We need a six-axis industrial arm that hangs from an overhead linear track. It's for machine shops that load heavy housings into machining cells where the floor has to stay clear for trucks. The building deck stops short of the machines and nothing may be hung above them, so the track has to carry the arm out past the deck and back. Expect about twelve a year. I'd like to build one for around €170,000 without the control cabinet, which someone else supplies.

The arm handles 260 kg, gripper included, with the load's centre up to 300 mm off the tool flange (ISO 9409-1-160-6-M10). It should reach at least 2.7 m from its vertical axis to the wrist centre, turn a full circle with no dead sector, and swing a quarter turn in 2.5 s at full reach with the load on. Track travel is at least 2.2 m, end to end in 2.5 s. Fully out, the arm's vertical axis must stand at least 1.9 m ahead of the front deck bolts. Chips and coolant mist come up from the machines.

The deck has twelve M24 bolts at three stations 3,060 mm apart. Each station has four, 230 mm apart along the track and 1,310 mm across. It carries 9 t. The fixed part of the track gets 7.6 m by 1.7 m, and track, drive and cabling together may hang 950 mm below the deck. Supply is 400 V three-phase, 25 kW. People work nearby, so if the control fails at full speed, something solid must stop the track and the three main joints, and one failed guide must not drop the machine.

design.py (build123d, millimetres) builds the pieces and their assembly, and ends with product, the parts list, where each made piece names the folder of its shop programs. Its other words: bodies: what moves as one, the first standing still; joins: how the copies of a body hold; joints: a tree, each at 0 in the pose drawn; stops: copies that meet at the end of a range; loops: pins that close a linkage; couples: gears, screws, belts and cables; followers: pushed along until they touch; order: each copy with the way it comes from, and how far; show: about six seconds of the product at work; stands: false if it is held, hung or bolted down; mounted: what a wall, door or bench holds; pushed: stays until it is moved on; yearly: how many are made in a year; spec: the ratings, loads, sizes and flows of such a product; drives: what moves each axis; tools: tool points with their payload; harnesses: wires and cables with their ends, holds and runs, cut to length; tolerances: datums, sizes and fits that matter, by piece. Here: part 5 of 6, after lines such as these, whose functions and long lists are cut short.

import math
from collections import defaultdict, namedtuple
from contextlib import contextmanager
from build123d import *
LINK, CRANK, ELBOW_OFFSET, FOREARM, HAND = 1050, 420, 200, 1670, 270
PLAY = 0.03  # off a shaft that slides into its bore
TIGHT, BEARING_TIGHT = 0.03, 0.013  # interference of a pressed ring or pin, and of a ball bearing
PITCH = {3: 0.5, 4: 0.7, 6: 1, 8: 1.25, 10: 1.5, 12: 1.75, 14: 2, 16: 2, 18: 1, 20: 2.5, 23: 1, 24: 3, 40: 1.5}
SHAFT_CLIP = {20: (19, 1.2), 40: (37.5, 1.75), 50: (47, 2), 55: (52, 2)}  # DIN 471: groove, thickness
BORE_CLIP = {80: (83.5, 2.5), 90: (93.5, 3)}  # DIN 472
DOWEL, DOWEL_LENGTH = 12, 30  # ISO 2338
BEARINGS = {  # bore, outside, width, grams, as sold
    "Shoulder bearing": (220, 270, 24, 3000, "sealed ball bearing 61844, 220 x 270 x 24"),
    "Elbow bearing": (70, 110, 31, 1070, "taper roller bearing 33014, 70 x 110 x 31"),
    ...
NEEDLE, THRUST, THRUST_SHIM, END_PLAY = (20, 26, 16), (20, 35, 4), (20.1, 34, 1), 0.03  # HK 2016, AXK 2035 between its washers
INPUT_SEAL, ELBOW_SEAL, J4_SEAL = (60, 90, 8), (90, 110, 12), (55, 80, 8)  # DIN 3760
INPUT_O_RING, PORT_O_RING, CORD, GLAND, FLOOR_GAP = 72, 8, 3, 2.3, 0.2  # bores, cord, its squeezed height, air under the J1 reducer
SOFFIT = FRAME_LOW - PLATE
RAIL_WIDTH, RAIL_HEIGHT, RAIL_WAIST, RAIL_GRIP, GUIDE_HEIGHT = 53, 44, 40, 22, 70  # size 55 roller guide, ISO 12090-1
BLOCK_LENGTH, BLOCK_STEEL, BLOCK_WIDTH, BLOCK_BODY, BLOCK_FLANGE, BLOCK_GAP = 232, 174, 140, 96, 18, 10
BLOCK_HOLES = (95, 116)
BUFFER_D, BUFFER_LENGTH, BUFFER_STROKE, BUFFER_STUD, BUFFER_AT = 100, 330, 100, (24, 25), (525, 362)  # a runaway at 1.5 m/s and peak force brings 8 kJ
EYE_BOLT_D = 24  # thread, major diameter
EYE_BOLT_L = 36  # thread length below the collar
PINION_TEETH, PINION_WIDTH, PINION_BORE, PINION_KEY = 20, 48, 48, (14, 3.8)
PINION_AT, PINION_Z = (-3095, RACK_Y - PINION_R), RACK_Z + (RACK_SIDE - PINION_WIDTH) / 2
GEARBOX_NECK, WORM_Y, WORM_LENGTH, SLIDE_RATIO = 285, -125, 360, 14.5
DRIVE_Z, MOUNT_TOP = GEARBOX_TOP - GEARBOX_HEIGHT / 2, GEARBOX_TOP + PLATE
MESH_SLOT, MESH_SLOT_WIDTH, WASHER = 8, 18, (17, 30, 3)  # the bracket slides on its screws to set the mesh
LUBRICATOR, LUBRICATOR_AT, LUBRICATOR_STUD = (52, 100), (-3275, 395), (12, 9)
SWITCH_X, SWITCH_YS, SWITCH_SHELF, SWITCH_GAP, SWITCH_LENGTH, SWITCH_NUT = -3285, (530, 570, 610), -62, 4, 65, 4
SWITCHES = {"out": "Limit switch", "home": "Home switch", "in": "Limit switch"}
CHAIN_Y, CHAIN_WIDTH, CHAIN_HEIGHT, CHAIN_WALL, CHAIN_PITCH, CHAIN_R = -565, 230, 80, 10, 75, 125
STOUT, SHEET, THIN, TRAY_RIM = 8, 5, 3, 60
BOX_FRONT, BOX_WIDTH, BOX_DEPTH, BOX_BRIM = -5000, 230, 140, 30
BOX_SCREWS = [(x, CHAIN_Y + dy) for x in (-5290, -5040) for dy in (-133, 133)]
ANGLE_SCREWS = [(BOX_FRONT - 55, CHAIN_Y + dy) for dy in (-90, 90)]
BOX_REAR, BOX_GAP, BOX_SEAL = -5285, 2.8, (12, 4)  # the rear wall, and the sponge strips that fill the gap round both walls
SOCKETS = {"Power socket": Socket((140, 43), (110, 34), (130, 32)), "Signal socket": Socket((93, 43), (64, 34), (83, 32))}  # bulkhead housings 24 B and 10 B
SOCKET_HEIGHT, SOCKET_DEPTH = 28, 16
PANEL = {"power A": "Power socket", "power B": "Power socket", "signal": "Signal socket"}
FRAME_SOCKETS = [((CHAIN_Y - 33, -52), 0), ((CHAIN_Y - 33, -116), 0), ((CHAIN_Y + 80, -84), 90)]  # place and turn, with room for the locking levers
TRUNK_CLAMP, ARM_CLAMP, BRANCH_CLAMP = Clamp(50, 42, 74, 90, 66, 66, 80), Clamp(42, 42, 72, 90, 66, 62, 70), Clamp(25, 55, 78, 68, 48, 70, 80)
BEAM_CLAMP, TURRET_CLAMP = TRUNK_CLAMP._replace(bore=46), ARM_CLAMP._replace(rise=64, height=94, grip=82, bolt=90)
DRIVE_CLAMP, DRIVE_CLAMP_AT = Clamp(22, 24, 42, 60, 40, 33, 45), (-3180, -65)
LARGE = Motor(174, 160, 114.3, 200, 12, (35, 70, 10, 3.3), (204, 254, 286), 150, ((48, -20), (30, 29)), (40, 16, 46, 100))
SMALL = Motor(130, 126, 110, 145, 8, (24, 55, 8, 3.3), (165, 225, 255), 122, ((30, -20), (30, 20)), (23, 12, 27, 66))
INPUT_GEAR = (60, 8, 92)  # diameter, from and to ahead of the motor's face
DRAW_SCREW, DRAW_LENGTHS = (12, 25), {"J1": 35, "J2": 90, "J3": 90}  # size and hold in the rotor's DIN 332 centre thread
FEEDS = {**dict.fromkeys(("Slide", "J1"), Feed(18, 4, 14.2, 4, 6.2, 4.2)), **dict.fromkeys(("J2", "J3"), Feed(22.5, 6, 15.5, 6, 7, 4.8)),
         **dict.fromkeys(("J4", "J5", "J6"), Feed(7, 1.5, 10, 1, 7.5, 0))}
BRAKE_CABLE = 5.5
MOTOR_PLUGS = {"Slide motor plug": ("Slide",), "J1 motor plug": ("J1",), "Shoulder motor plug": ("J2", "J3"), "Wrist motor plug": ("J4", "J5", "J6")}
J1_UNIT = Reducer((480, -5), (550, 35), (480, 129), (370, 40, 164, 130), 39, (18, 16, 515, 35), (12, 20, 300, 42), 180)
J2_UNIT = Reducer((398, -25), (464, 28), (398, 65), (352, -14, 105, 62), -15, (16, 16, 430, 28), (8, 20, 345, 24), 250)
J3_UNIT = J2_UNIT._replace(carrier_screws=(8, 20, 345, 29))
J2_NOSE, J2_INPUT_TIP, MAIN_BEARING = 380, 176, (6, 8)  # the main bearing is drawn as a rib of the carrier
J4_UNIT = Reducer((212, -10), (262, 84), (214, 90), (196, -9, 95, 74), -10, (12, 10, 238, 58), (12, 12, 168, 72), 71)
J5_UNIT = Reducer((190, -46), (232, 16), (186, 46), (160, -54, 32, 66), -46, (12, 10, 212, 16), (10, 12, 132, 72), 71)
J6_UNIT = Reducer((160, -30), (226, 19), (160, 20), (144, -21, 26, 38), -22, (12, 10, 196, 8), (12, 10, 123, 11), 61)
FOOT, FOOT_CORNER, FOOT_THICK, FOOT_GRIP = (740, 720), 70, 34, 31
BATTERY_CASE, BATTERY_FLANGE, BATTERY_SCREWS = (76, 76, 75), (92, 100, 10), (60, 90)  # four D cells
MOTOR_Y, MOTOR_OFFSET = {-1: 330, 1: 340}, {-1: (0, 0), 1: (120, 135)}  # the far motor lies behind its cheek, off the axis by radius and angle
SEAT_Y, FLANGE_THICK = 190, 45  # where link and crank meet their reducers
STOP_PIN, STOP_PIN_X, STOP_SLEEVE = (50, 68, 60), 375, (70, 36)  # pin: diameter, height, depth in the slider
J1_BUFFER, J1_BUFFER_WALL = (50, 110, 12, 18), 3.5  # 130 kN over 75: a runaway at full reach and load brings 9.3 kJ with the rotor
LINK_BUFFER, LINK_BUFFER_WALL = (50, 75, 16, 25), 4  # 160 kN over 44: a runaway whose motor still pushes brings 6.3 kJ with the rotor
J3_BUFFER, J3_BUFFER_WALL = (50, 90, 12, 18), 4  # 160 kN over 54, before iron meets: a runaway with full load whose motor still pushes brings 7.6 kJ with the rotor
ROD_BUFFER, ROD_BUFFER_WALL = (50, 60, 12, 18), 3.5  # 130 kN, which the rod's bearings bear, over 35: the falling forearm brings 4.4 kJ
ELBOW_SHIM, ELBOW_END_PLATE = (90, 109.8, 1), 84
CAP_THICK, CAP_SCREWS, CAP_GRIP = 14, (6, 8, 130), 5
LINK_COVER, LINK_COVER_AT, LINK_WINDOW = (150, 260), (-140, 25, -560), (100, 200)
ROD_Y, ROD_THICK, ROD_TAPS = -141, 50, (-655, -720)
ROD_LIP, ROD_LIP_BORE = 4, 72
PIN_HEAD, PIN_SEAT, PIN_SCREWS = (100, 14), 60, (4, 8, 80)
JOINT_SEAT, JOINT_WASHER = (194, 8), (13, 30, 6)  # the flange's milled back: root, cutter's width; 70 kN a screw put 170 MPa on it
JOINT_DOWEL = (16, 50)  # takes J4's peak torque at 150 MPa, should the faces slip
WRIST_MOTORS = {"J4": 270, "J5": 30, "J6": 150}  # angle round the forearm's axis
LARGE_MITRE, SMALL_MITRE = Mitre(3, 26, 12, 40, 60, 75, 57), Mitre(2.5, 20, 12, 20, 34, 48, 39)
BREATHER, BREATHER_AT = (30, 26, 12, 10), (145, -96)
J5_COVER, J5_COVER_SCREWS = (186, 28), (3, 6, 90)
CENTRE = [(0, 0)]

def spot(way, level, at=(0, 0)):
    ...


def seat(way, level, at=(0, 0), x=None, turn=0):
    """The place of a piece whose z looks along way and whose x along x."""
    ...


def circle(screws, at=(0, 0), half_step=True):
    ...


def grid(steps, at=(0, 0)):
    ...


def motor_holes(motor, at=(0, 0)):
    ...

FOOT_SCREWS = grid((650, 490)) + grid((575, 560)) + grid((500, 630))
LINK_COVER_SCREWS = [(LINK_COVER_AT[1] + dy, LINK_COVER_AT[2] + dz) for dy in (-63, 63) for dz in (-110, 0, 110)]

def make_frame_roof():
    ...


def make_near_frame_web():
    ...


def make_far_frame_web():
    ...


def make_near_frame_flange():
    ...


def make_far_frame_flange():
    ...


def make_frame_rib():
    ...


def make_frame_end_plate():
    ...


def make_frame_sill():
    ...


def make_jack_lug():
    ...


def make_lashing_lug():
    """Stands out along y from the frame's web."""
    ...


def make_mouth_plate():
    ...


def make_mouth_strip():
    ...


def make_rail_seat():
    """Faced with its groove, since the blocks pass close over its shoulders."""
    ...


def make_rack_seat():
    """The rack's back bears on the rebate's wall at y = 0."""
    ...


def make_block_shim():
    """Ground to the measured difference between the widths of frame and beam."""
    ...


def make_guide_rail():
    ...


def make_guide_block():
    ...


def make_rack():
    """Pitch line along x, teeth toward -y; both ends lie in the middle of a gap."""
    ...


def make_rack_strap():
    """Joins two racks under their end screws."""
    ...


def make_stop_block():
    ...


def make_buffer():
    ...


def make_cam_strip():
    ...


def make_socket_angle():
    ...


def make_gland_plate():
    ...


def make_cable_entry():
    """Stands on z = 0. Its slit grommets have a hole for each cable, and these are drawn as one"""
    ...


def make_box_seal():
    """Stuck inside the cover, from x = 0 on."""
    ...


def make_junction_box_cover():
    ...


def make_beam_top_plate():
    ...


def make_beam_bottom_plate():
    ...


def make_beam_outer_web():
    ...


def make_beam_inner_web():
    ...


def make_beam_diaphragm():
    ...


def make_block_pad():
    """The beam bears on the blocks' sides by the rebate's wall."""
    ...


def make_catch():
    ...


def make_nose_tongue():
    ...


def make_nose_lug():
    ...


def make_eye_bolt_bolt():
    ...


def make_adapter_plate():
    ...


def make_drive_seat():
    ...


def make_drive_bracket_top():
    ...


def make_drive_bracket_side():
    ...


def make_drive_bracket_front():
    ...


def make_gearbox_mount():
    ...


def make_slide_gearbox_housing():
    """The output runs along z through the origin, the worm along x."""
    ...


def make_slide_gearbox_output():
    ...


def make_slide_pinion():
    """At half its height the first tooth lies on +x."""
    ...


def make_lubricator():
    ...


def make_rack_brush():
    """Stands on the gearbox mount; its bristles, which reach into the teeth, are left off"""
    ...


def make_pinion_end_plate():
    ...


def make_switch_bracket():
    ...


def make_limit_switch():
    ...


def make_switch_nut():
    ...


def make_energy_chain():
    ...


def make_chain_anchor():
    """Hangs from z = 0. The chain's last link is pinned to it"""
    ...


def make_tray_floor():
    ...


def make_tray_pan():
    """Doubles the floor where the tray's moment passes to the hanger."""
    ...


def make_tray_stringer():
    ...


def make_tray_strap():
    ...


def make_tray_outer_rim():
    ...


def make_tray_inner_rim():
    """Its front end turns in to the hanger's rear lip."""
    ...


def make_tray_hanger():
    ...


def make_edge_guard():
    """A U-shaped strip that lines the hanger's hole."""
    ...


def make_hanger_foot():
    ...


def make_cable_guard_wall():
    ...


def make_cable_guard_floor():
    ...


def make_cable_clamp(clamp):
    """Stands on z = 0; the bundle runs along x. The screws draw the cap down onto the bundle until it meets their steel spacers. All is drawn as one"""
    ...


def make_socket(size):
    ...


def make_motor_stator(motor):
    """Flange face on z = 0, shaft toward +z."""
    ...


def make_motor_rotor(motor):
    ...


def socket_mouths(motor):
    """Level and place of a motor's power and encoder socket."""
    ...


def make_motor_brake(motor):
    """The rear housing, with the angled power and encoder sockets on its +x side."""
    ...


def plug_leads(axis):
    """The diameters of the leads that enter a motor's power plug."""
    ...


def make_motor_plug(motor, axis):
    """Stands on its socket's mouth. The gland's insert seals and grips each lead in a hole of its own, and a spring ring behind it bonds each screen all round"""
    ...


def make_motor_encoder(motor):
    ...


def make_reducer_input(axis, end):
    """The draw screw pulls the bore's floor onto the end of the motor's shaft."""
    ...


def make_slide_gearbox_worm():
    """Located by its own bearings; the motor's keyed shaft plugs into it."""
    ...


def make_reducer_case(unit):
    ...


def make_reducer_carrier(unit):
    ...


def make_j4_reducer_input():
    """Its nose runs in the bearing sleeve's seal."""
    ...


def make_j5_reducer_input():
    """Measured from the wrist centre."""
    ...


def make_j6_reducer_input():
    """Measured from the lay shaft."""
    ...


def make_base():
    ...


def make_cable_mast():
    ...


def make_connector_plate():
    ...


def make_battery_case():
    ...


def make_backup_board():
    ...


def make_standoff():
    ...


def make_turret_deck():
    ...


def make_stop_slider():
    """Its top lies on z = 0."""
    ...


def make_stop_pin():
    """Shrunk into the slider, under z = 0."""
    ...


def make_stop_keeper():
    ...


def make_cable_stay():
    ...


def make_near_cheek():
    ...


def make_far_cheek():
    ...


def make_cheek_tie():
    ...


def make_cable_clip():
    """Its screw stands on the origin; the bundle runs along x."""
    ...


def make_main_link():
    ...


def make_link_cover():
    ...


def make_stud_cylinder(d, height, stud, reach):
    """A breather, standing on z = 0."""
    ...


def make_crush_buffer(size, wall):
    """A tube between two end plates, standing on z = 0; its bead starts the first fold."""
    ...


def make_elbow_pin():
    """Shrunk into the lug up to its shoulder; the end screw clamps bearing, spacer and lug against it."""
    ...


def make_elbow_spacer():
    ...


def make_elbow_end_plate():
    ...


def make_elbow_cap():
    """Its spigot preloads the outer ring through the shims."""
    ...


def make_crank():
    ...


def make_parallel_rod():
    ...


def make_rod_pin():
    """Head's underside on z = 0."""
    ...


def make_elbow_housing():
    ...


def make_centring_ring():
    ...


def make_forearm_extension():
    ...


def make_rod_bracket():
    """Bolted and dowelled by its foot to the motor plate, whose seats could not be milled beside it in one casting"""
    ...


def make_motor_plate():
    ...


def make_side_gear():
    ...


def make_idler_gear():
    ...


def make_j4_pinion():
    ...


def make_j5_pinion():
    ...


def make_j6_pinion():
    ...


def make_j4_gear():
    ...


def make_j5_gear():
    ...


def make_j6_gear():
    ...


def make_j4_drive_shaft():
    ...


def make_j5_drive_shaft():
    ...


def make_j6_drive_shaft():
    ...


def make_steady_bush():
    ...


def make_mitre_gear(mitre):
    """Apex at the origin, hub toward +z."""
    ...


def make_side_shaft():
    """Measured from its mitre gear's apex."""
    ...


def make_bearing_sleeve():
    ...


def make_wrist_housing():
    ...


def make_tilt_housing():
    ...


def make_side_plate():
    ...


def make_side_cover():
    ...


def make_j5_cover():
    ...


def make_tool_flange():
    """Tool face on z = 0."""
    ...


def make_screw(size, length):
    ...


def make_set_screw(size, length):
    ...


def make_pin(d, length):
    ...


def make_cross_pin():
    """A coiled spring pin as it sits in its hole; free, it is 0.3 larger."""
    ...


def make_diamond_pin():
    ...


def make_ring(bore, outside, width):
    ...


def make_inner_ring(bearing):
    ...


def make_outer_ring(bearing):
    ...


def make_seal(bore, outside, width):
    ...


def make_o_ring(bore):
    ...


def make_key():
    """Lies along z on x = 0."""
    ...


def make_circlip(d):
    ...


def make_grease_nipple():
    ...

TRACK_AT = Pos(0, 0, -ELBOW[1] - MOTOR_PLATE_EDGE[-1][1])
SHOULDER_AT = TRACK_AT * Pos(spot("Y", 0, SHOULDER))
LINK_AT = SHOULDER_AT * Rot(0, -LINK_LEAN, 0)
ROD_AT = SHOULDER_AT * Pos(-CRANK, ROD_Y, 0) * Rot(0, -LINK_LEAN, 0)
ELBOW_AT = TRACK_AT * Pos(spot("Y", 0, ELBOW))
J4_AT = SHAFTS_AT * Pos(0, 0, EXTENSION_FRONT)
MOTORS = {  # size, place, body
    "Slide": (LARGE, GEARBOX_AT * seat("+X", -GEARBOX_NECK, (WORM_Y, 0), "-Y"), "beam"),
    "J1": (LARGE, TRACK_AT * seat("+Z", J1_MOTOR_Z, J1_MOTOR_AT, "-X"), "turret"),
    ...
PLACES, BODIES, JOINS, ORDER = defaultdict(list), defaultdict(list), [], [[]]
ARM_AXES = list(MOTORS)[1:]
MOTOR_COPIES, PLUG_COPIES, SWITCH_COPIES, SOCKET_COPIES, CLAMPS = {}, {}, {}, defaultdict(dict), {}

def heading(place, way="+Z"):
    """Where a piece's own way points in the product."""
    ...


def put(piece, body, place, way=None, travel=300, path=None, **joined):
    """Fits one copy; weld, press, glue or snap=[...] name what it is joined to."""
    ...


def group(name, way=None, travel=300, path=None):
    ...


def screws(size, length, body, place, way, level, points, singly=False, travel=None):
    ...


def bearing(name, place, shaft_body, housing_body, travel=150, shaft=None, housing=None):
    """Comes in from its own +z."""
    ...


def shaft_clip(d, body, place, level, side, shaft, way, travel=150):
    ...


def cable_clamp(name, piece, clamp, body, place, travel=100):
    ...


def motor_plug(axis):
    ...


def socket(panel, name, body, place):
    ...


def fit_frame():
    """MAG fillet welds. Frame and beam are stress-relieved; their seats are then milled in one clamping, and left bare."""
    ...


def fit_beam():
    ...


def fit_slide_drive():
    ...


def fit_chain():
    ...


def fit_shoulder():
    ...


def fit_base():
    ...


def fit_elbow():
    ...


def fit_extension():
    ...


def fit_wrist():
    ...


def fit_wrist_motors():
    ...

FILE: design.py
def fit_rod():
    bore, outside, width = BEARINGS["Rod bearing"][:3]
    ends = (("crank", SHOULDER_AT, 0), ("forearm", ELBOW_AT, -LINK))
    with group("rod", "-X", 300):
        rod = put("Parallel rod", "rod", ROD_AT)
        for body, _, z in ends:
            bearing("Rod bearing", ROD_AT * seat("+Y", ROD_LIP, (0, z)), body, "rod", housing=rod)
            put(f"Bore circlip {outside}", "rod", ROD_AT * seat("+Y", ROD_LIP + width, (0, z)), "+Y", 40, snap=[rod])
    for body, at, _ in ends:
        place = at * seat("+Y", -SEAT_Y, (-CRANK, 0))
        pin = put("Crank pin" if body == "crank" else "Rod pin", body, place, "-Y", 130)
        screws(8, 20, body, place, "-Z", -CAP_GRIP, circle(PIN_SCREWS))
        shaft_clip(bore, body, place, SEAT_Y + ROD_Y + ROD_LIP + width, 1, pin, "+Y", 30)


def fit_arm():
    face, *cover_at = LINK_COVER_AT
    with group("arm", "-Z", 500):
        fit_shoulder()
        fit_base()
        fit_elbow()
        fit_extension()
        with group("wrist", "+X", 1600):
            fit_wrist()
        screws(10, 80, "forearm", J4_AT, "+Z", J4_UNIT.case_screws[3], circle(J4_UNIT.case_screws), singly=True)
        fit_wrist_motors()
        for axis in ARM_AXES:
            motor_plug(axis)
        with group("link cover", heading(LINK_AT, "-X"), 150):
            put("Link cover", "link", LINK_AT)
            cable_clamp("link", "Branch cable clamp", BRANCH_CLAMP, "link", LINK_AT * seat("+X", face, cover_at))
        screws(8, 20, "link", LINK_AT, "-X", face - STOUT, LINK_COVER_SCREWS)
        fit_rod()
    screws(20, 60, "beam", TRACK_AT, "-Z", -FOOT_GRIP, FOOT_SCREWS, singly=True)


def close_junction_box():
    with group("socket angle", "-Z", 100):
        put("Socket angle", "frame", TRACK_AT)
        for name, (p, turn) in zip(PANEL, FRAME_SOCKETS):
            socket("frame", name, "frame", TRACK_AT * seat("+X", BOX_FRONT, p, "+Y", turn))
    screws(8, 20, "frame", TRACK_AT, "-Z", SOFFIT - SHEET, ANGLE_SCREWS)
    with group("junction box cover", "-Z", 110):
        cover = put("Junction box cover", "frame", TRACK_AT)
        for x in (BOX_REAR, BOX_FRONT - BOX_SEAL[0]):
            put("Box seal", "frame", TRACK_AT * Pos(x, CHAIN_Y, 0), "+Z", 160, glue=[cover])
    screws(8, 16, "frame", TRACK_AT, "-Z", SOFFIT - THIN, BOX_SCREWS)


for fit in (fit_frame, fit_beam, fit_slide_drive, fit_chain, fit_arm, close_junction_box):
    fit()


# ================================================================ wiring
# The controller stands in a cabinet of its own and is plugged to the three sockets under the frame.
# 400 V three-phase, one amplifier an axis: J2, J3 22.5 A at 45 N m (50 A peak) on 6 mm2, Slide and J1 18 A (42 A peak) on 4 mm2, J4, J5, J6 7 A (14 A peak)
# on 1.5 mm2, in the arm on 1 mm2; power sockets, screened motor cables. The bundles are sized for a work cycle, in which the axes never all draw that together.
# The large motors' phases have 70 A contacts in the power sockets and in their M40 plugs, the wrist motors' 16 A ones and M23 plugs.
# In the arm no cable is over 7.5 mm, so that it bears J1's twist of 235 degrees a metre: the large motors have a sheathed, screened cable for each phase.
# The cabinet holds the fuses. Frame and base have an earth screw of their own, each motor its earth core.
# 24 V from the amplifiers' brake outputs, 1.2 A each: the seven spring-applied brakes; two cores of each motor cable, in the arm a screened pair.
# 5 V from the amplifiers' feedback inputs, 0.15 A each: the seven serial encoders; signal socket, encoder cables. The longest way loses 0.11 V.
# 6 V from four D cells in the base, through the backup board's fuse and diodes: the arm's six encoders count on with the power off.
# Each pair is crimped to its encoder cable's in spare contacts of the signal socket, and goes on inside that cable's screen.
# 6 V from the backup battery of the slide's amplifier, on the last two contacts of the frame's signal socket: the slide's encoder counts on too.
# 24 V, 0.05 A each: the out, home and in switches; signal socket, sensor cables. Out and in each hold two pulse-tested outputs on, to two of the
# cabinet's safety inputs, as long as no cam is in front of them: a broken core, a short or a lost supply stops the slide as a cam does.
# The stop buttons on cabinet and pendant open two contactors, which cut the amplifiers and the brakes' supply.
POWER_PINS = {axis: (name, 6 * k) for name, axes in (("power A", ("J1", "J2", "J4", "J5")), ("power B", ("J3", "J6", "Slide"))) for k, axis in enumerate(axes)}
POWER_CORES = (("U", "brown"), ("V", "black"), ("PE", "green-yellow"), ("brake+", "red 0.5 mm2"), ("brake-", "white 0.5 mm2"), ("W", "grey"))
ENCODER_CORES = (("5V", "red {} mm2", 0.15), ("0V", "blue {} mm2", 0.15), ("data+", "green", 0.02), ("data-", "yellow", 0.02))
SLIDE_BATTERY_CORES = [["Slide battery+", "41", "5", "orange", 0.001], ["Slide battery-", "42", "6", "black", 0.001]]
SWITCH_CORES = (("24V", 1, "brown"), ("0V", 3, "blue"), ("signal", 4, "black"), ("signal 2", 2, "white"))
SWITCH_CABLES = {"Limit switch": (4, 4.8), "Home switch": (3, 4.2)}  # cores, diameter


def points(place, *local):
    return [[round(v, 1) for v in (place * Pos(*p)).position] for p in local]


def plug(on, by, place, at, out="+Z", **more):
    return {"on": on, "by": by, "at": points(place, at)[0], "out": heading(place, out), "row": heading(place, "+X"), **more}


def motor_plugs(axis):
    size, place, _ = MOTORS[axis]
    (power, encoder), brake, words = socket_mouths(size), MOTOR_COPIES[axis][2], {"keyed": f"coding ring {axis}", "fitted_in_place": True}
    return {axis + " power": plug(brake, f"M{size.plug[0]} 6", place, (*power[1], power[0] + size.plug[3]), drawn=PLUG_COPIES[axis], **words),
            axis + " encoder": plug(brake, "M12 8", place, (*encoder[1], encoder[0]), **words)}


def socket_plugs(prefix, panel, level, out):
    contacts = {"Power socket": (28, 70), "Signal socket": (42, 10)}
    return {f"{prefix} {name}": plug(on, f"heavy-duty {contacts[PANEL[name]][0]}", place, (0, 0, level), out, amps=contacts[PANEL[name]][1], keyed="coding pins", fitted_in_place=True)
            for name, (on, place) in SOCKET_COPIES[panel].items()}


def cable(cores, d, start, end, kind):
    return {"kind": f"{len(cores)}x{kind} screened robot cable 600 V", "d": d, "from": start, "to": end, "cores": cores}


def power_cores(axis, first, last=0):
    amps = {"PE": 0, "brake+": 1.2, "brake-": 1.2}
    return [[f"{axis} {net}", str(first + k), str(last + k), colour, amps.get(net, FEEDS[axis].amps)] for k, (net, colour) in enumerate(POWER_CORES, 1)]


def track_power(axis):
    name, first = POWER_PINS[axis]
    end, last = ("arm " + name, first) if axis in ARM_AXES else (axis + " power", 0)
    return cable(power_cores(axis, first, last), FEEDS[axis].d, "feed " + name, end, FEEDS[axis].mm2)


def arm_power(axis):
    name, first = POWER_PINS[axis]
    (u, v, earth, *brake, w), feed, ends = power_cores(axis, first), FEEDS[axis], ("base " + name, axis + " power")
    groups = [[u, v, w, earth]] if axis in WRIST_MOTORS else [[u], [v], [w]]
    return [*[cable(cores, feed.arm_d, *ends, feed.arm_mm2) for cores in groups], cable(brake, BRAKE_CABLE, *ends, 0.5)]


def switch_cable(name, first):
    count, d = SWITCH_CABLES[SWITCHES[name]]
    return {"kind": f"{count}x0.25 robot cable", "d": d, "from": "feed signal", "to": name,
            "cores": [[f"{name} {net}", str(first + k), str(pin), colour, 0.05] for k, (net, pin, colour) in enumerate(SWITCH_CORES[:count], 1)]}


def earth_ring(number):
    place = PLACES["Earth screw"][number - 1]
    return {**plug(f"Earth screw-{number}", "ring M8", place, (0, 0, 0), "+X"), "row": heading(place)}


def earth_wire(start, end, mm2=6, net="PE"):
    return [net, start, end, f"{mm2} mm2 green-yellow flex 600 V", 0]


def motor_earth(axis):
    name, first = POWER_PINS[axis]
    return earth_wire(f"base {name}.{first + 3}", axis + " power.3", FEEDS[axis].arm_mm2, axis + " PE")


def battery_cores(k, axis):
    return [[net, str(24 + 2 * k + pin), str(4 + pin), colour, 0.001] for net, pin, colour in (("BAT_" + axis, 1, "orange"), ("GND", 2, "black"))]


def encoder_cable(axis, start, first, end, last=0, supply=0.5, more=()):
    cores = [[f"{axis} {net}", str(first + k), str(last + k), colour.format(supply), amps] for k, (net, colour, amps) in enumerate(ENCODER_CORES, 1)]
    return cable([*cores, *more], 6.5, start, end, 0.25)


def braided(*via):
    return {"via": list(via), "cover": "braid"}


def sleeved(*via):
    return {"via": list(via), "cover": "sleeve"}


def breakout(place, at, along):
    return {"at": points(place, at)[0], "along": heading(place, along)}


HARNESSES = [
    {"name": "Track", "after": "@arm",
     "ends": {**socket_plugs("feed", "frame", -SOCKET_DEPTH, "-Z"), **socket_plugs("arm", "base", SOCKET_HEIGHT, "+Z"), **motor_plugs("Slide"), "earth": earth_ring(1),
              **{name: plug(on, "M12 4", place, (0, 0, -SWITCH_LENGTH), "-Z", keyed="marker sleeve") for name, (on, place) in SWITCH_COPIES.items()}},
     "holds": {**{name: CLAMPS[name] for name in ("entry", "fixed", "moving", "hanger", "beam1", "beam2", "beam3", "drive")},
               "switches": breakout(TRACK_AT, (-3420, 440, -130), "+Y")},
     "runs": [*[braided("feed " + name, length, "entry") for name, length in zip(PANEL, (205, 230, 235))], ["feed power A", 165, "earth"], braided("entry", 39, "fixed"),
              {"via": ["fixed", 3100, "moving"], "chain": True, "in": "Energy chain-1"},
              braided("moving", 460, *points(TRACK_AT, (-2890, -500, -302)), "hanger"),
              braided("hanger", 920, *points(TRACK_AT, (-2800, -30, -100), (-2740, 0, 200)), "beam1", 730, "beam2", 780, "beam3"),
              *[braided("beam3", 680, *points(TRACK_AT, (-800, y, 120)), "arm " + name) for name, y in zip(PANEL, (-50, -5, 35))],
              braided("hanger", 685, *points(TRACK_AT, (-2880, 0, -190)), "drive"),
              ["drive", 370, "Slide power"], ["drive", 455, "Slide encoder"],
              braided("drive", 565, *points(TRACK_AT, (-3370, 110, -75), (-3420, 280, -90)), "switches"),
              *[["switches", length, *points(TRACK_AT, (-3350, y, -195)), name] for name, y, length in zip(SWITCHES, SWITCH_YS, (245, 280, 315))]],
     "wires": [earth_wire("feed power A.27", "arm power A.27"), earth_wire("feed power A.28", "earth.1")],
     "cables": [*[track_power(axis) for axis in MOTORS],
                *[encoder_cable(axis, "feed signal", 4 * k, "arm signal", 4 * k, 0.75) for k, axis in enumerate(ARM_AXES)],
                encoder_cable("Slide", "feed signal", 24, "Slide encoder", more=SLIDE_BATTERY_CORES), *[switch_cable(name, 28 + 4 * k) for k, name in enumerate(SWITCHES)]]},
    {"name": "Arm", "after": "@link cover",
     "ends": {**socket_plugs("base", "base", -SOCKET_DEPTH, "-Z"), **{name: end for axis in ARM_AXES for name, end in motor_plugs(axis).items()},
              "backup": {"board": "Backup board-1", "ref": "J2"}, "earth": earth_ring(2)},
     "holds": {name: CLAMPS[name] for name in ("base", "mast", "stay", "deck", "J1", "J2", "J3 rear", "J3 deck", "J3", "link", "elbow")},
     "runs": [*[braided("base " + name, 305, *points(TRACK_AT, (-290, y, -52)), "base") for name, y in zip(PANEL, (-40, -5, 28))], ["base power A", 210, "earth"],
              sleeved("backup", 295, *points(TRACK_AT, (-370, -100, -118), (-370, 18, -118)), "base signal"),
              braided("base", 460, *points(TRACK_AT, (-200, 0, 290), (-100, 0, 335)), "mast", 800, "stay"),
              sleeved("stay", 565, *points(TRACK_AT, (-80, 0, -630), (-220, -25, -540), (-268, -45, -420)), "J1"),
              sleeved("stay", 525, *points(TRACK_AT, (0, 70, -640), (10, 290, -630)), "J2"),
              sleeved("stay", 460, *points(TRACK_AT, (-60, -20, -620), (-130, 0, -500)), "J3 rear", 250, "J3 deck"),
              sleeved("J3 deck", 445, *points(TRACK_AT, (-98, -305, -370), (-92, -362, -435), (40, -360, -580)), "J3"),
              *[sleeved(end[:2], length, end) for end, length in (("J1 power", 190), ("J1 encoder", 225), ("J2 power", 230), ("J2 encoder", 240), ("J3 power", 280), ("J3 encoder", 290))],
              braided("stay", 415, *points(TRACK_AT, (60, -10, -620), (125, -15, -520)), "deck"),
              braided("deck", 1070, *points(TRACK_AT, (340, -15, -500)), *points(LINK_AT, (10, 0, 0), (0, 15, -280)), "link"),
              braided("link", 830, *points(LINK_AT, (10, 5, -840)), *points(ELBOW_AT, (85, 0, 10), (10, 0, -72)), "elbow"),
              *[["elbow", length, end] for end, length in (("J5 power", 215), ("J5 encoder", 220), ("J6 power", 195), ("J6 encoder", 235))],
              *[["elbow", length, *points(ELBOW_AT, (x, 120, -55), (x, 175, -170), (-245, 130, z)), "J4 " + name]
                for name, length, x, z in (("power", 545, -240, -300), ("encoder", 560, -265, -262))]],
     "wires": [*[[net, f"backup.{int(pin) - 24}", "base signal." + pin, f"AWG24 {colour} 600 V", amps] for k, axis in enumerate(ARM_AXES) for net, pin, _, colour, amps in battery_cores(k, axis)],
               *[motor_earth(axis) for axis in ARM_AXES if FEEDS[axis].earth_d], earth_wire("base power A.27", "earth.1")],
     "cables": [*[each for axis in ARM_AXES for each in arm_power(axis)],
                *[encoder_cable(axis, "base signal", 4 * k, axis + " encoder", more=battery_cores(k, axis)) for k, axis in enumerate(ARM_AXES)]]},
    {"name": "Battery", "after": "Backup board-1",
     "ends": {"cells": plug("Battery case-1", "lead", PLACES["Battery case"][0], (0, 0, -BATTERY_CASE[2]), "-Z"), "board": {"board": "Backup board-1", "ref": "J1"}},
     "runs": [{"via": ["cells", 410, *points(TRACK_AT, (-360, 90, -120), (-360, -90, -125)), "board"], "cover": "sleeve"}],
     "wires": [["BAT", "cells.1", "board.1", "AWG24 red", 0.01], ["GND", "cells.2", "board.2", "AWG24 black", 0.01]]},
]


def copies(piece, shape):
    return [place * shape for place in PLACES[piece]]


if __name__ == "__main__":
    assembly = Compound(children=[
        *copies("Frame roof", make_frame_roof()),  # Frame roof
        *copies("Near frame web", make_near_frame_web()),  # Near frame web
        *copies("Frame rib", make_frame_rib()),  # Frame rib
        *copies("Rail seat", make_rail_seat()),  # Rail seat
        *copies("Near frame flange", make_near_frame_flange()),  # Near frame flange
        *copies("Far frame web", make_far_frame_web()),  # Far frame web
        *copies("Far frame flange", make_far_frame_flange()),  # Far frame flange
        *copies("Frame end plate", make_frame_end_plate()),  # Frame end plate
        *copies("Frame sill", make_frame_sill()),  # Frame sill
        *copies("Jack lug", make_jack_lug()),  # Jack lug
        *copies("Lashing lug", make_lashing_lug()),  # Lashing lug
        *copies("Rack seat", make_rack_seat()),  # Rack seat
        *copies("Guide rail", make_guide_rail()),  # Guide rail
        *copies("Rack", make_rack()),  # Rack
        *copies("Rack strap", make_rack_strap()),  # Rack strap
        *copies("Cam strip", make_cam_strip()),  # Cam strip
        *copies("Stop block", make_stop_block()),  # Stop block
        *copies("Buffer", make_buffer()),  # Buffer
        *copies("Beam top plate", make_beam_top_plate()),  # Beam top plate
        *copies("Beam inner web", make_beam_inner_web()),  # Beam inner web
        *copies("Beam diaphragm", make_beam_diaphragm()),  # Beam diaphragm
        *copies("Beam bottom plate", make_beam_bottom_plate()),  # Beam bottom plate
        *copies("Nose tongue", make_nose_tongue()),  # Nose tongue
        *copies("Nose lug", make_nose_lug()),  # Nose lug
        *copies("Drive seat", make_drive_seat()),  # Drive seat
        *copies("Beam outer web", make_beam_outer_web()),  # Beam outer web
        *copies("Block pad", make_block_pad()),  # Block pad
        *copies("Catch", make_catch()),  # Catch
        *copies("Block shim", make_block_shim()),  # Block shim
        *copies("Guide block", make_guide_block()),  # Guide block
        *copies("Grease nipple", make_grease_nipple()),  # Grease nipple
        *copies("Eye bolt", make_eye_bolt_bolt()),  # Eye bolt
        *copies("Beam cable clamp", make_cable_clamp(BEAM_CLAMP)),  # Beam cable clamp
        *copies("Mouth plate", make_mouth_plate()),  # Mouth plate
        *copies("Mouth strip", make_mouth_strip()),  # Mouth strip
        *copies("Drive bracket top", make_drive_bracket_top()),  # Drive bracket top
        *copies("Drive bracket side", make_drive_bracket_side()),  # Drive bracket side
        *copies("Drive bracket front", make_drive_bracket_front()),  # Drive bracket front
        *copies("Gearbox mount", make_gearbox_mount()),  # Gearbox mount
        *copies("Slide gearbox housing", make_slide_gearbox_housing()),  # Slide gearbox housing
        *copies("Slide gearbox output", make_slide_gearbox_output()),  # Slide gearbox output
        *copies("Slide gearbox worm", make_slide_gearbox_worm()),  # Slide gearbox worm
        *copies("Slide pinion", make_slide_pinion()),  # Slide pinion
        *copies("Pinion end plate", make_pinion_end_plate()),  # Pinion end plate
        *copies("Large motor stator", make_motor_stator(LARGE)),  # Large motor stator
        *copies("Large motor rotor", make_motor_rotor(LARGE)),  # Large motor rotor
        *copies("Large motor brake", make_motor_brake(LARGE)),  # Large motor brake
        *copies("Large motor encoder", make_motor_encoder(LARGE)),  # Large motor encoder
        *copies("Drive cable clamp", make_cable_clamp(DRIVE_CLAMP)),  # Drive cable clamp
        *copies("Rack brush", make_rack_brush()),  # Rack brush
        *copies("Lubricator", make_lubricator()),  # Lubricator
        *copies("Switch bracket", make_switch_bracket()),  # Switch bracket
        *copies("Limit switch", make_limit_switch()),  # Limit switch
        *copies("Home switch", make_limit_switch()),  # Home switch
        *copies("Switch nut", make_switch_nut()),  # Switch nut
        *copies("Washer", make_ring(*WASHER)),  # Washer
        *copies("Tray floor", make_tray_floor()),  # Tray floor
        *copies("Tray outer rim", make_tray_outer_rim()),  # Tray outer rim
        *copies("Tray pan", make_tray_pan()),  # Tray pan
        *copies("Tray stringer", make_tray_stringer()),  # Tray stringer
        *copies("Tray hanger", make_tray_hanger()),  # Tray hanger
        *copies("Tray inner rim", make_tray_inner_rim()),  # Tray inner rim
        *copies("Cable guard floor", make_cable_guard_floor()),  # Cable guard floor
        *copies("Cable guard wall", make_cable_guard_wall()),  # Cable guard wall
        *copies("Hanger foot", make_hanger_foot()),  # Hanger foot
        *copies("Edge guard", make_edge_guard()),  # Edge guard
        *copies("Tray strap", make_tray_strap()),  # Tray strap
        *copies("Trunk cable clamp", make_cable_clamp(TRUNK_CLAMP)),  # Trunk cable clamp
        *copies("Energy chain", make_energy_chain()),  # Energy chain
        *copies("Chain anchor", make_chain_anchor()),  # Chain anchor
        *copies("Earth screw", make_screw(8, 12)),  # Earth screw
        *copies("Gland plate", make_gland_plate()),  # Gland plate
        *copies("Cable entry", make_cable_entry()),  # Cable entry
        *copies("Adapter plate", make_adapter_plate()),  # Adapter plate
        *copies("Dowel", make_pin(DOWEL, DOWEL_LENGTH)),  # Dowel
        *copies("Diamond pin", make_diamond_pin()),  # Diamond pin
        *copies("Main link", make_main_link()),  # Main link
        *copies("Rod buffer", make_crush_buffer(ROD_BUFFER, ROD_BUFFER_WALL)),  # Rod buffer
        *copies("Shoulder bearing inner ring", make_inner_ring("Shoulder bearing")),  # Shoulder bearing inner ring
        *copies("Shoulder bearing outer ring", make_outer_ring("Shoulder bearing")),  # Shoulder bearing outer ring
        *copies("J2 reducer case", make_reducer_case(J2_UNIT)),  # J2 reducer case
        *copies("J2 reducer carrier", make_reducer_carrier(J2_UNIT)),  # J2 reducer carrier
        *copies("J2 reducer input", make_reducer_input("J2", MOTOR_Y[1] - J2_INPUT_TIP)),  # J2 reducer input
        *copies("Far cheek", make_far_cheek()),  # Far cheek
        *copies("Crank", make_crank()),  # Crank
        *copies("J3 reducer case", make_reducer_case(J3_UNIT)),  # J3 reducer case
        *copies("J3 reducer carrier", make_reducer_carrier(J3_UNIT)),  # J3 reducer carrier
        *copies("J3 reducer input", make_reducer_input("J3", MOTOR_Y[-1] - J2_INPUT_TIP)),  # J3 reducer input
        *copies("Near cheek", make_near_cheek()),  # Near cheek
        *copies("Grease plug", make_set_screw(8, 8)),  # Grease plug
        *copies("Turret deck", make_turret_deck()),  # Turret deck
        *copies("Link buffer", make_crush_buffer(LINK_BUFFER, LINK_BUFFER_WALL)),  # Link buffer
        *copies("Crank buffer", make_crush_buffer(J3_BUFFER, J3_BUFFER_WALL)),  # Crank buffer
        *copies("Stop slider", make_stop_slider()),  # Stop slider
        *copies("J1 buffer", make_crush_buffer(J1_BUFFER, J1_BUFFER_WALL)),  # J1 buffer
        *copies("Stop pin", make_stop_pin()),  # Stop pin
        *copies("Stop keeper", make_stop_keeper()),  # Stop keeper
        *copies("Stop sleeve", make_ring(STOP_PIN[0] + 0.2, *STOP_SLEEVE)),  # Stop sleeve
        *copies("Cheek tie", make_cheek_tie()),  # Cheek tie
        *copies("Shaft seal 60", make_seal(*INPUT_SEAL)),  # Shaft seal 60
        *copies("O-ring 72", make_o_ring(INPUT_O_RING)),  # O-ring 72
        *copies("O-ring 8", make_o_ring(PORT_O_RING)),  # O-ring 8
        *copies("J1 reducer case", make_reducer_case(J1_UNIT)),  # J1 reducer case
        *copies("J1 reducer carrier", make_reducer_carrier(J1_UNIT)),  # J1 reducer carrier
        *copies("J1 reducer input", make_reducer_input("J1", INPUT_GEAR[2])),  # J1 reducer input
        *copies("Base", make_base()),  # Base
        *copies("Cable mast", make_cable_mast()),  # Cable mast
        *copies("Base cable clamp", make_cable_clamp(ARM_CLAMP)),  # Base cable clamp
        *copies("Cable stay", make_cable_stay()),  # Cable stay
        *copies("Turret cable clamp", make_cable_clamp(TURRET_CLAMP)),  # Turret cable clamp
        *copies("Branch cable clamp", make_cable_clamp(BRANCH_CLAMP)),  # Branch cable clamp
        *copies("Cable clip", make_cable_clip()),  # Cable clip
        *copies("Connector plate", make_connector_plate()),  # Connector plate
        *copies("Power socket", make_socket(SOCKETS["Power socket"])),  # Power socket
        *copies("Signal socket", make_socket(SOCKETS["Signal socket"])),  # Signal socket
        *copies("Battery case", make_battery_case()),  # Battery case
        *copies("Standoff", make_standoff()),  # Standoff
        *copies("Backup board", make_backup_board()),  # Backup board
        *copies("Elbow housing", make_elbow_housing()),  # Elbow housing
        *copies("Elbow pin", make_elbow_pin()),  # Elbow pin
        *copies("Elbow spacer", make_elbow_spacer()),  # Elbow spacer
        *copies("Shaft seal 90", make_seal(*ELBOW_SEAL)),  # Shaft seal 90
        *copies("Elbow bearing inner ring", make_inner_ring("Elbow bearing")),  # Elbow bearing inner ring
        *copies("Elbow bearing outer ring", make_outer_ring("Elbow bearing")),  # Elbow bearing outer ring
        *copies("Elbow shim", make_ring(*ELBOW_SHIM)),  # Elbow shim
        *copies("Elbow cap", make_elbow_cap()),  # Elbow cap
        *copies("Elbow end plate", make_elbow_end_plate()),  # Elbow end plate
        *copies("Pinion bearing inner ring", make_inner_ring("Pinion bearing")),  # Pinion bearing inner ring
        *copies("Pinion bearing outer ring", make_outer_ring("Pinion bearing")),  # Pinion bearing outer ring
        *copies("Joint dowel", make_pin(*JOINT_DOWEL)),  # Joint dowel
        *copies("Centring ring", make_centring_ring()),  # Centring ring
        *copies("Forearm extension", make_forearm_extension()),  # Forearm extension
        *copies("Joint washer", make_ring(*JOINT_WASHER)),  # Joint washer
        *copies("J4 drive shaft", make_j4_drive_shaft()),  # J4 drive shaft
        *copies("Shaft circlip 55", make_circlip(55)),  # Shaft circlip 55
        *copies("J4 shaft bearing inner ring", make_inner_ring("J4 shaft bearing")),  # J4 shaft bearing inner ring
        *copies("J4 shaft bearing outer ring", make_outer_ring("J4 shaft bearing")),  # J4 shaft bearing outer ring
        *copies("Key", make_key()),  # Key
        *copies("Bore circlip 90", make_circlip(90)),  # Bore circlip 90
        *copies("Shaft seal 55", make_seal(*J4_SEAL)),  # Shaft seal 55
        *copies("J4 gear", make_j4_gear()),  # J4 gear
        *copies("J5 gear bearing inner ring", make_inner_ring("J5 gear bearing")),  # J5 gear bearing inner ring
        *copies("J5 gear bearing outer ring", make_outer_ring("J5 gear bearing")),  # J5 gear bearing outer ring
        *copies("Wrist housing", make_wrist_housing()),  # Wrist housing
        *copies("J5 drive shaft", make_j5_drive_shaft()),  # J5 drive shaft
        *copies("Steady bush", make_steady_bush()),  # Steady bush
        *copies("Needle bearing", make_ring(NEEDLE[0] + TIGHT + PLAY, NEEDLE[1] + 1.5 * TIGHT, NEEDLE[2])),  # Needle bearing
        *copies("Shaft circlip 40", make_circlip(40)),  # Shaft circlip 40
        *copies("J5 steady bearing inner ring", make_inner_ring("J5 steady bearing")),  # J5 steady bearing inner ring
        *copies("J5 steady bearing outer ring", make_outer_ring("J5 steady bearing")),  # J5 steady bearing outer ring
        *copies("J5 shaft bearing inner ring", make_inner_ring("J5 shaft bearing")),  # J5 shaft bearing inner ring

        *copies("J5 shaft bearing outer ring", make_outer_ring("J5 shaft bearing")),  # J5 shaft bearing outer ring
        *copies("Bearing sleeve", make_bearing_sleeve()),  # Bearing sleeve
        *copies("Bore circlip 80", make_circlip(80)),  # Bore circlip 80
        *copies("Large mitre gear", make_mitre_gear(LARGE_MITRE)),  # Large mitre gear
        *copies("Set screw M6x6, thread lock", make_set_screw(6, 6)),  # Set screw M6x6, thread lock
        *copies("J6 drive shaft", make_j6_drive_shaft()),  # J6 drive shaft
        *copies("Thrust bearing", make_ring(THRUST_SHIM[0], THRUST[1], THRUST[2] - END_PLAY)),  # Thrust bearing
        *copies("Thrust shim", make_ring(*THRUST_SHIM)),  # Thrust shim
        *copies("Small mitre gear", make_mitre_gear(SMALL_MITRE)),  # Small mitre gear
        *copies("Cross pin", make_cross_pin()),  # Cross pin
        *copies("J4 reducer case", make_reducer_case(J4_UNIT)),  # J4 reducer case
        *copies("J4 reducer carrier", make_reducer_carrier(J4_UNIT)),  # J4 reducer carrier
        *copies("J4 reducer input", make_j4_reducer_input()),  # J4 reducer input
        *copies("Tilt bearing inner ring", make_inner_ring("Tilt bearing")),  # Tilt bearing inner ring
        *copies("Tilt bearing outer ring", make_outer_ring("Tilt bearing")),  # Tilt bearing outer ring
        *copies("J5 reducer case", make_reducer_case(J5_UNIT)),  # J5 reducer case
        *copies("J5 reducer carrier", make_reducer_carrier(J5_UNIT)),  # J5 reducer carrier
        *copies("J5 reducer input", make_j5_reducer_input()),  # J5 reducer input
        *copies("Tilt housing", make_tilt_housing()),  # Tilt housing
        *copies("J5 cover", make_j5_cover()),  # J5 cover
        *copies("J6 reducer case", make_reducer_case(J6_UNIT)),  # J6 reducer case
        *copies("J6 reducer carrier", make_reducer_carrier(J6_UNIT)),  # J6 reducer carrier
        *copies("J6 reducer input", make_j6_reducer_input()),  # J6 reducer input
        *copies("Side plate", make_side_plate()),  # Side plate
        *copies("Side shaft", make_side_shaft()),  # Side shaft
        *copies("Gear bearing inner ring", make_inner_ring("Gear bearing")),  # Gear bearing inner ring
        *copies("Gear bearing outer ring", make_outer_ring("Gear bearing")),  # Gear bearing outer ring
        *copies("Side gear", make_side_gear()),  # Side gear
        *copies("Idler pin", make_pin(NEEDLE[0] + TIGHT, 50)),  # Idler pin
        *copies("Idler gear", make_idler_gear()),  # Idler gear
        *copies("Side cover", make_side_cover()),  # Side cover
        *copies("Breather", make_stud_cylinder(*BREATHER)),  # Breather
        *copies("Tool flange", make_tool_flange()),  # Tool flange
        *copies("J5 gear", make_j5_gear()),  # J5 gear
        *copies("J6 gear", make_j6_gear()),  # J6 gear
        *copies("Shaft circlip 20", make_circlip(20)),  # Shaft circlip 20
        *copies("Motor plate", make_motor_plate()),  # Motor plate
        *copies("Rod bracket", make_rod_bracket()),  # Rod bracket
        *copies("Wrist motor stator", make_motor_stator(SMALL)),  # Wrist motor stator
        *copies("Wrist motor rotor", make_motor_rotor(SMALL)),  # Wrist motor rotor
        *copies("Wrist motor brake", make_motor_brake(SMALL)),  # Wrist motor brake
        *copies("Wrist motor encoder", make_motor_encoder(SMALL)),  # Wrist motor encoder
        *copies("J4 pinion", make_j4_pinion()),  # J4 pinion
        *copies("J5 pinion", make_j5_pinion()),  # J5 pinion
        *copies("J6 pinion", make_j6_pinion()),  # J6 pinion
        *copies("J1 motor plug", make_motor_plug(LARGE, "J1")),  # J1 motor plug
        *copies("Shoulder motor plug", make_motor_plug(LARGE, "J2")),  # Shoulder motor plug
        *copies("Wrist motor plug", make_motor_plug(SMALL, "J4")),  # Wrist motor plug
        *copies("Slide motor plug", make_motor_plug(LARGE, "Slide")),  # Slide motor plug
        *copies("Link cover", make_link_cover()),  # Link cover
        *copies("Parallel rod", make_parallel_rod()),  # Parallel rod
        *copies("Rod bearing inner ring", make_inner_ring("Rod bearing")),  # Rod bearing inner ring
        *copies("Rod bearing outer ring", make_outer_ring("Rod bearing")),  # Rod bearing outer ring
        *copies("Crank pin", make_rod_pin()),  # Crank pin
        *copies("Shaft circlip 50", make_circlip(50)),  # Shaft circlip 50
        *copies("Rod pin", make_rod_pin()),  # Rod pin
        *copies("Socket angle", make_socket_angle()),  # Socket angle
        *copies("Junction box cover", make_junction_box_cover()),  # Junction box cover
        *copies("Box seal", make_box_seal()),  # Box seal
        *copies("Screw M3x6", make_screw(3, 6)),  # Screw M3x6
        *copies("Screw M4x8", make_screw(4, 8)),  # Screw M4x8
        *copies("Screw M4x10", make_screw(4, 10)),  # Screw M4x10
        *copies("Screw M4x20", make_screw(4, 20)),  # Screw M4x20
        *copies("Screw M6x30, thread lock", make_screw(6, 30)),  # Screw M6x30, thread lock
        *copies("Screw M8x12, thread lock", make_screw(8, 12)),  # Screw M8x12, thread lock
        *copies("Screw M8x16, thread lock", make_screw(8, 16)),  # Screw M8x16, thread lock
        *copies("Screw M8x20, thread lock", make_screw(8, 20)),  # Screw M8x20, thread lock
        *copies("Screw M8x30, thread lock", make_screw(8, 30)),  # Screw M8x30, thread lock
        *copies("Screw M8x45, thread lock", make_screw(8, 45)),  # Screw M8x45, thread lock
        *copies("Screw M8x60, thread lock", make_screw(8, 60)),  # Screw M8x60, thread lock
        *copies("Screw M8x70, thread lock", make_screw(8, 70)),  # Screw M8x70, thread lock
        *copies("Screw M8x80, thread lock", make_screw(8, 80)),  # Screw M8x80, thread lock
        *copies("Screw M8x90, thread lock", make_screw(8, 90)),  # Screw M8x90, thread lock
        *copies("Screw M10x25, thread lock", make_screw(10, 25)),  # Screw M10x25, thread lock
        *copies("Screw M10x35, thread lock", make_screw(10, 35)),  # Screw M10x35, thread lock
        *copies("Screw M10x80, thread lock", make_screw(10, 80)),  # Screw M10x80, thread lock
        *copies("Screw M12x35, thread lock", make_screw(12, 35)),  # Screw M12x35, thread lock
        *copies("Screw M12x60, thread lock", make_screw(12, 60)),  # Screw M12x60, thread lock
        *copies("Screw M12x80, thread lock", make_screw(12, 80)),  # Screw M12x80, thread lock
        *copies("Screw M12x90, thread lock", make_screw(12, 90)),  # Screw M12x90, thread lock
        *copies("Screw M14x40, thread lock", make_screw(14, 40)),  # Screw M14x40, thread lock
        *copies("Screw M14x55, thread lock", make_screw(14, 55)),  # Screw M14x55, thread lock
        *copies("Screw M16x40, thread lock", make_screw(16, 40)),  # Screw M16x40, thread lock
        *copies("Screw M16x45, thread lock", make_screw(16, 45)),  # Screw M16x45, thread lock
        *copies("Screw M16x50, thread lock", make_screw(16, 50)),  # Screw M16x50, thread lock
        *copies("Screw M16x55, thread lock", make_screw(16, 55)),  # Screw M16x55, thread lock
        *copies("Screw M16x60, thread lock", make_screw(16, 60)),  # Screw M16x60, thread lock
        *copies("Screw M20x40, thread lock", make_screw(20, 40)),  # Screw M20x40, thread lock
        *copies("Screw M20x55, thread lock", make_screw(20, 55)),  # Screw M20x55, thread lock
        *copies("Screw M20x60, thread lock", make_screw(20, 60)),  # Screw M20x60, thread lock
        *copies("Screw M20x70, thread lock", make_screw(20, 70)),  # Screw M20x70, thread lock
        *copies("Screw M20x120, thread lock", make_screw(20, 120)),  # Screw M20x120, thread lock
    ])

# ================================================================ product
PALE, SLATE, YELLOW, DARK = "#d5dade paint", "#66706f paint", "#f2a92e paint", "#38393b paint"
PLATE_STEEL, MILD, IRON, GEAR_STEEL, SHAFT_STEEL, C45, ALLOY = ("structural steel S355", "mild steel S235", "ductile iron", "case-hardening steel 16MnCr5",
                                                                "alloy steel 42CrMo4", "steel C45", "aluminium 6061-T6")
MADE = [
    (PLATE_STEEL, PALE, ["Frame roof", "Near frame web", "Far frame web", "Near frame flange", "Far frame flange", "Frame rib", "Frame end plate", "Frame sill", "Jack lug", "Lashing lug",
                         "Mouth plate", "Mouth strip", "Rail seat", "Rack seat", "Stop block", "Drive bracket top", "Drive bracket side", "Drive bracket front", "Gearbox mount", "Hanger foot"]),
    (MILD, PALE, ["Socket angle", "Gland plate", "Junction box cover", "Switch bracket", "Tray floor", "Tray outer rim", "Tray inner rim", "Tray hanger", "Cable guard wall",
                  "Cable guard floor", "Cam strip", "Tray pan", "Tray stringer", "Tray strap", "Rack strap"]),
    (PLATE_STEEL, SLATE, ["Beam top plate", "Beam bottom plate", "Beam outer web", "Beam inner web", "Beam diaphragm", "Block pad", "Drive seat", "Catch", "Nose tongue", "Nose lug"]),
    (PLATE_STEEL, DARK, ["Adapter plate", "Motor plate", "Rod bracket", "Stop keeper"]),
    (PLATE_STEEL, YELLOW, ["Parallel rod", "Cheek tie"]),
    (MILD, DARK, ["Connector plate", "Cable mast", "Cable stay"]),
    (MILD, YELLOW, ["Link cover"]),
    (IRON, DARK, ["Base"]),
    (IRON, YELLOW, ["Turret deck", "Near cheek", "Far cheek", "Main link", "Crank", "Elbow housing", "Wrist housing", "Tilt housing"]),
    ("aluminium A356", YELLOW, ["Forearm extension"]),
    (ALLOY, DARK, ["Side cover", "J5 cover"]),
    (C45, "blackened steel", ["Elbow cap", "Centring ring", "Tool flange", "Pinion end plate", "Bearing sleeve", "Elbow end plate"]),
    (MILD, "bright steel", ["Block shim"]),
    (C45, DARK, ["Side plate"]),
    (SHAFT_STEEL, "blackened steel", ["Stop pin", "Stop slider"]),
    (SHAFT_STEEL, "bright steel", ["Elbow pin", "Elbow spacer", "Side shaft", "J4 drive shaft", "J5 drive shaft"]),
    ("hardened shaft steel", "bright steel", ["J6 drive shaft"]),
    (SHAFT_STEEL, DARK, ["Rod pin"]),
    (GEAR_STEEL, "bright steel", ["J4 pinion", "J5 pinion", "J6 pinion", "J4 gear", "J5 gear", "J6 gear", "Side gear", "Idler gear"]),
    ("sintered bronze", "bronze", ["Steady bush"]),
    ("FR4", "green plastic", ["Backup board"]),
]


def bought(name, grams, finish="bright steel", material="steel", **more):
    return {"bought": name, "grams": grams, "finish": finish, "material": material, **more}


def threads(size, axis, start, end, points=CENTRE, male=False):
    return [{"male": male, "d": size, "pitch": PITCH[size], "from": list(spot(axis, start, p)), "to": list(spot(axis, end, p))} for p in points]


def stud(size, length):
    return threads(size, "Z", 0, -length, male=True)


def motor_pieces(piece, motor, name, kg):
    shares, (mouth, at), end = {"stator": 0.55, "rotor": 0.25, "brake": 0.18, "encoder": 0.02}, socket_mouths(motor)[0], motor.shaft[1]
    holes = {"brake": threads(motor.plug[0], "Z", mouth, mouth - motor.plug[1], [at]), "rotor": threads(DRAW_SCREW[0], "Z", end, end - DRAW_SCREW[1] - 3) * (motor is LARGE)}
    return {f"{piece} {part}": bought(name, round(1000 * kg * share), "#d01f62 plastic" if part == "encoder" else "#2b2c2e paint", threads=holes.get(part, []))
            for part, share in shares.items()}


def motor_plug_piece(axis):
    motor, leads = MOTORS[axis][0], sorted(plug_leads(axis))
    gland = "multi-hole " * (len(leads) > 1) + "EMC gland for " + ", ".join(f"{d:g}" for d in leads)
    thread, reach, *_ = motor.plug
    return bought(f"M{thread} power plug, 6 poles, 630 V {70 if motor is LARGE else 28} A, with {gland} mm", 380 if motor is LARGE else 110,
                  "nickel", "zinc", threads=stud(thread, reach - 1))


def reducer_pieces(piece, unit, rating, kg, input_grams, finish=DARK):
    name = f"cycloidal reducer with angular contact main bearings and seal, {unit.ratio} to 1, {rating}"
    end, size, case_grams = unit.carrier[2], unit.carrier_screws[1], (280 if unit in (J2_UNIT, J3_UNIT) else 480) * kg
    in_case = threads(J5_COVER_SCREWS[1], "Z", unit.body[1], end + 1, circle(J5_COVER_SCREWS)) if unit is J5_UNIT else []
    in_carrier = [] if unit in (J4_UNIT, J5_UNIT) else threads(size, "Z", end, end - 1.8 * size, circle(unit.carrier_screws))
    return {piece + " case": bought(name, case_grams, finish, threads=in_case), piece + " input": bought(name, input_grams),
            piece + " carrier": bought(name, 1000 * kg - case_grams - input_grams, threads=in_carrier)}


GUIDE, ANGLE_GEARBOX = "profile rail and roller carriage 55, long flanged, 6480 long, 168 kN", f"servo worm gearbox, centres {-WORM_Y}, {SLIDE_RATIO} to 1, 1000 N m, backlash under 2 arcmin"
PINION_END = PINION_Z - DRIVE_Z + PINION_WIDTH - 1
CRUSH_BUFFER = "one-shot emergency buffer, {}, steel crush tube {} x {}, stud M{}"
PIECES = {
    **{name: {"folder": name.lower().replace(" ", "_"), "material": material, "finish": finish} for material, finish, names in MADE for name in names},
    "Crank pin": {"folder": "rod_pin", "material": SHAFT_STEEL, "finish": YELLOW},
    **{name: {"bought": "ISO4762 " + name.split(",")[0].split()[-1], "finish": "blackened steel"} for name in PLACES if name.startswith("Screw")},
    **{name: {"bought": "ISO4026 " + name.split(",")[0].split()[-1]} for name in PLACES if name.startswith("Set screw")},
    **{f"{name} {ring} ring": bought(sold, round(grams * share), material="bearing steel 100Cr6") for name, (*_, grams, sold) in BEARINGS.items() for ring, share in (("inner", 0.4), ("outer", 0.6))},
    **{f"Shaft circlip {d}": bought(f"shaft circlip DIN 471 {d} x {t}", round(d * d * t / 480, 1), "blackened steel", "spring steel") for d, (_, t) in SHAFT_CLIP.items()},
    **{f"Bore circlip {d}": bought(f"bore circlip DIN 472 {d} x {t}", round(d * d * t / 660), "blackened steel", "spring steel") for d, (_, t) in BORE_CLIP.items()},
    **{f"Shaft seal {d}": bought(f"rotary shaft seal {d} x {outside} x {width}, type A, nbr", 45, "black rubber", "rubber") for d, outside, width in (ELBOW_SEAL, J4_SEAL)},
    "Shaft seal 60": bought("rotary shaft seal {} x {} x {}, type A, fkm".format(*INPUT_SEAL), 45, "black rubber", "rubber FKM"),
    **{f"O-ring {bore}": {"bought": f"ORING {bore}x{CORD}", "finish": "black rubber"} for bore in (INPUT_O_RING, PORT_O_RING)},
    **motor_pieces("Large motor", LARGE, "AC servo motor 400 V, 48 N m at stall, 7.5 kW lasting, peak 120 N m and 25 kW, 4000 rpm by field weakening, with 60 N m brake and absolute encoder", 41),
    **motor_pieces("Wrist motor", SMALL, "AC servo motor 400 V 2.7 kW, 12 N m, 4000 rpm, with 15 N m brake and absolute encoder", 15),
    **{piece: motor_plug_piece(axes[0]) for piece, axes in MOTOR_PLUGS.items()},
    **reducer_pieces("J1 reducer", J1_UNIT, "4900 N m, hollow with sealed centre tube, tilting moment 34000 N m", 150, 1000),
    **reducer_pieces("J2 reducer", J2_UNIT, "9000 N m, offset input, closed case, tilting moment 15000 N m", 110, 2900),
    **reducer_pieces("J3 reducer", J3_UNIT, "9000 N m, closed case, tilting moment 15000 N m", 110, 2900, YELLOW),
    **reducer_pieces("J4 reducer", J4_UNIT, "1700 N m, hollow, tilting moment 4000 N m", 28, 1700, "grey steel"),
    **reducer_pieces("J5 reducer", J5_UNIT, "1700 N m, tilting moment 3400 N m", 19, 2500),
    **reducer_pieces("J6 reducer", J6_UNIT, "1000 N m, tilting moment 2000 N m", 10, 550),
    "Slide gearbox housing": bought(ANGLE_GEARBOX, 38000, "#c4c8cc paint", "aluminium", threads=threads(12, "X", -GEARBOX_NECK, 26 - GEARBOX_NECK, motor_holes(LARGE, (WORM_Y, 0)))),
    "Slide gearbox output": bought(ANGLE_GEARBOX, 14000, threads=threads(16, "Z", PINION_END, PINION_END - 38)),
    "Slide gearbox worm": bought(ANGLE_GEARBOX, 6000),
    **{f"{name} mitre gear": bought(f"hardened mitre gear, module {size.module}, {size.teeth} teeth, bore {size.bore}", grams, threads=holes)
       for name, size, grams, holes in (("Large", LARGE_MITRE, 600, threads(6, "X", -LARGE_MITRE.hub / 2, -LARGE_MITRE.bore / 2, [(0, LARGE_MITRE.pin)])), ("Small", SMALL_MITRE, 170, []))},
    "Guide rail": bought(GUIDE, 90000),
    "Guide block": bought(GUIDE, 7600, threads=threads(14, "Z", GUIDE_HEIGHT, GUIDE_HEIGHT - BLOCK_FLANGE, grid(BLOCK_HOLES))),
    "Rack": bought("helical rack, module 5, 19.53 degrees, 50 x 50 x 1000, hardened and ground, quality 6", 17200, material=C45),
    "Slide pinion": bought("helical pinion, module 5, 20 teeth, bore 48, hardened and ground, quality 6", 2600, material=GEAR_STEEL),
    "Lubricator": bought("single-point grease lubricator 120 cm3, stud M12", 250, "grey plastic", "PA6", threads=stud(*LUBRICATOR_STUD)),
    "Rack brush": bought("lubricating brush 30 x 48, hollow stud M12", 90, "black plastic", "PA6", threads=stud(*LUBRICATOR_STUD)),
    "Washer": {"bought": "ISO7089 M16", "finish": "blackened steel"},
    "Buffer": bought("hydraulic emergency buffer 100 x 100 stroke, 10 kJ, stud M24", 11000, "blackened steel", threads=stud(*BUFFER_STUD)),
    "Stop sleeve": bought("polyurethane tube {} x {} x {}, 90 Shore A".format(STOP_PIN[0], *STOP_SLEEVE), 80, "black rubber", "rubber"),
    "Earth screw": {"bought": "ISO4762 M8x12", "finish": "zinc steel"},
    "Elbow shim": bought("shim rings DIN 988 90 x 110, chosen at assembly", 25),
    "Grease plug": bought("hexagon socket plug M8, with thread sealant", 3, threads=threads(8, "Z", 0, -8, male=True)),
    "Chain anchor": bought("steel end bracket for energy chain 60 high", 170, "zinc steel"),
    "Link buffer": bought(CRUSH_BUFFER.format("7 kJ, 160 kN over 44", *LINK_BUFFER), 470, YELLOW, threads=stud(*LINK_BUFFER[2:])),
    "J1 buffer": bought(CRUSH_BUFFER.format("9.7 kJ, 130 kN over 75", *J1_BUFFER), 540, "zinc steel", threads=stud(*J1_BUFFER[2:])),
    "Crank buffer": bought(CRUSH_BUFFER.format("8.6 kJ, 160 kN over 54", *J3_BUFFER), 510, YELLOW, threads=stud(*J3_BUFFER[2:])),
    "Rod buffer": bought(CRUSH_BUFFER.format("4.5 kJ, 130 kN over 35", *ROD_BUFFER), 340, YELLOW, threads=stud(*ROD_BUFFER[2:])),
    "Breather": bought("pressure relief breather M12", 60, "blackened steel", threads=stud(*BREATHER[2:])),
    "Thrust bearing": bought("needle thrust bearing AXK 2035 with two washers AS 2035", 20, material="bearing steel"),
    "Thrust shim": bought("shim rings 20 x 34, chosen at assembly", 5),
    "Eye bolt": bought("eye bolt DIN580 M24, 1800 kg, steel C15E, zinc-plated", 809, "zinc steel", "forged steel C15E", threads=threads(EYE_BOLT_D, "Z", -EYE_BOLT_L, 0, male=True)),
    "Limit switch": bought("fail-safe inductive switch M18x1, 24 V, normally closed, two monitored outputs (OSSD), PL d, M12 socket", 90, "nickel", "brass", threads=stud(18, SWITCH_LENGTH)),
    "Home switch": bought("inductive proximity switch M18x1, 24 V, M12 socket", 60, "nickel", "brass", threads=stud(18, SWITCH_LENGTH)),
    "Switch nut": bought("hex lock nut M18x1", 8, "nickel", "brass", threads=threads(18, "Z", 0, 4)),
    "Energy chain": bought("energy chain 60 x 210 inside, R 125, 41 links, with end brackets", 14000, "black plastic", "PA6-GF30"),
    **{name + " cable clamp": bought(f"split block cable clamp with steel spacers, bore {size.bore}", 110, "black plastic", "PP")
       for name, size in (("Trunk", TRUNK_CLAMP), ("Beam", BEAM_CLAMP), ("Turret", TURRET_CLAMP), ("Base", ARM_CLAMP), ("Branch", BRANCH_CLAMP), ("Drive", DRIVE_CLAMP))},
    "Cable clip": bought("rubber-lined cable clip DIN 3016, 21 x 20", 22, "zinc steel"),
    "Edge guard": bought("edge protector strip for 5 mm sheet, EPDM with steel clamping core, 520 long", 45, "black rubber", "rubber EPDM"),
    "Cable entry": bought("split cable entry frame 24 B with slit grommets for 18 cables and gasket, IP54", 190, "black plastic", "PA6"),
    "Box seal": bought("self-adhesive EPDM sponge strip {} x {}, 500 long".format(*BOX_SEAL), 4, "black rubber", "foam"),
    "Power socket": bought("heavy-duty modular bulkhead socket 24 B, 500 V: 6 contacts of 70 A, 4 of 40 A, 16 of 16 A, two earth terminals", 420, "grey paint", "aluminium"),
    "Signal socket": bought("heavy-duty bulkhead socket 10 B, 42 crimp contacts, 250 V 10 A", 200, "grey paint", "aluminium"),
    "Battery case": bought("panel battery case with 4 D cells, 6 V", 680, "black plastic", "ABS"),
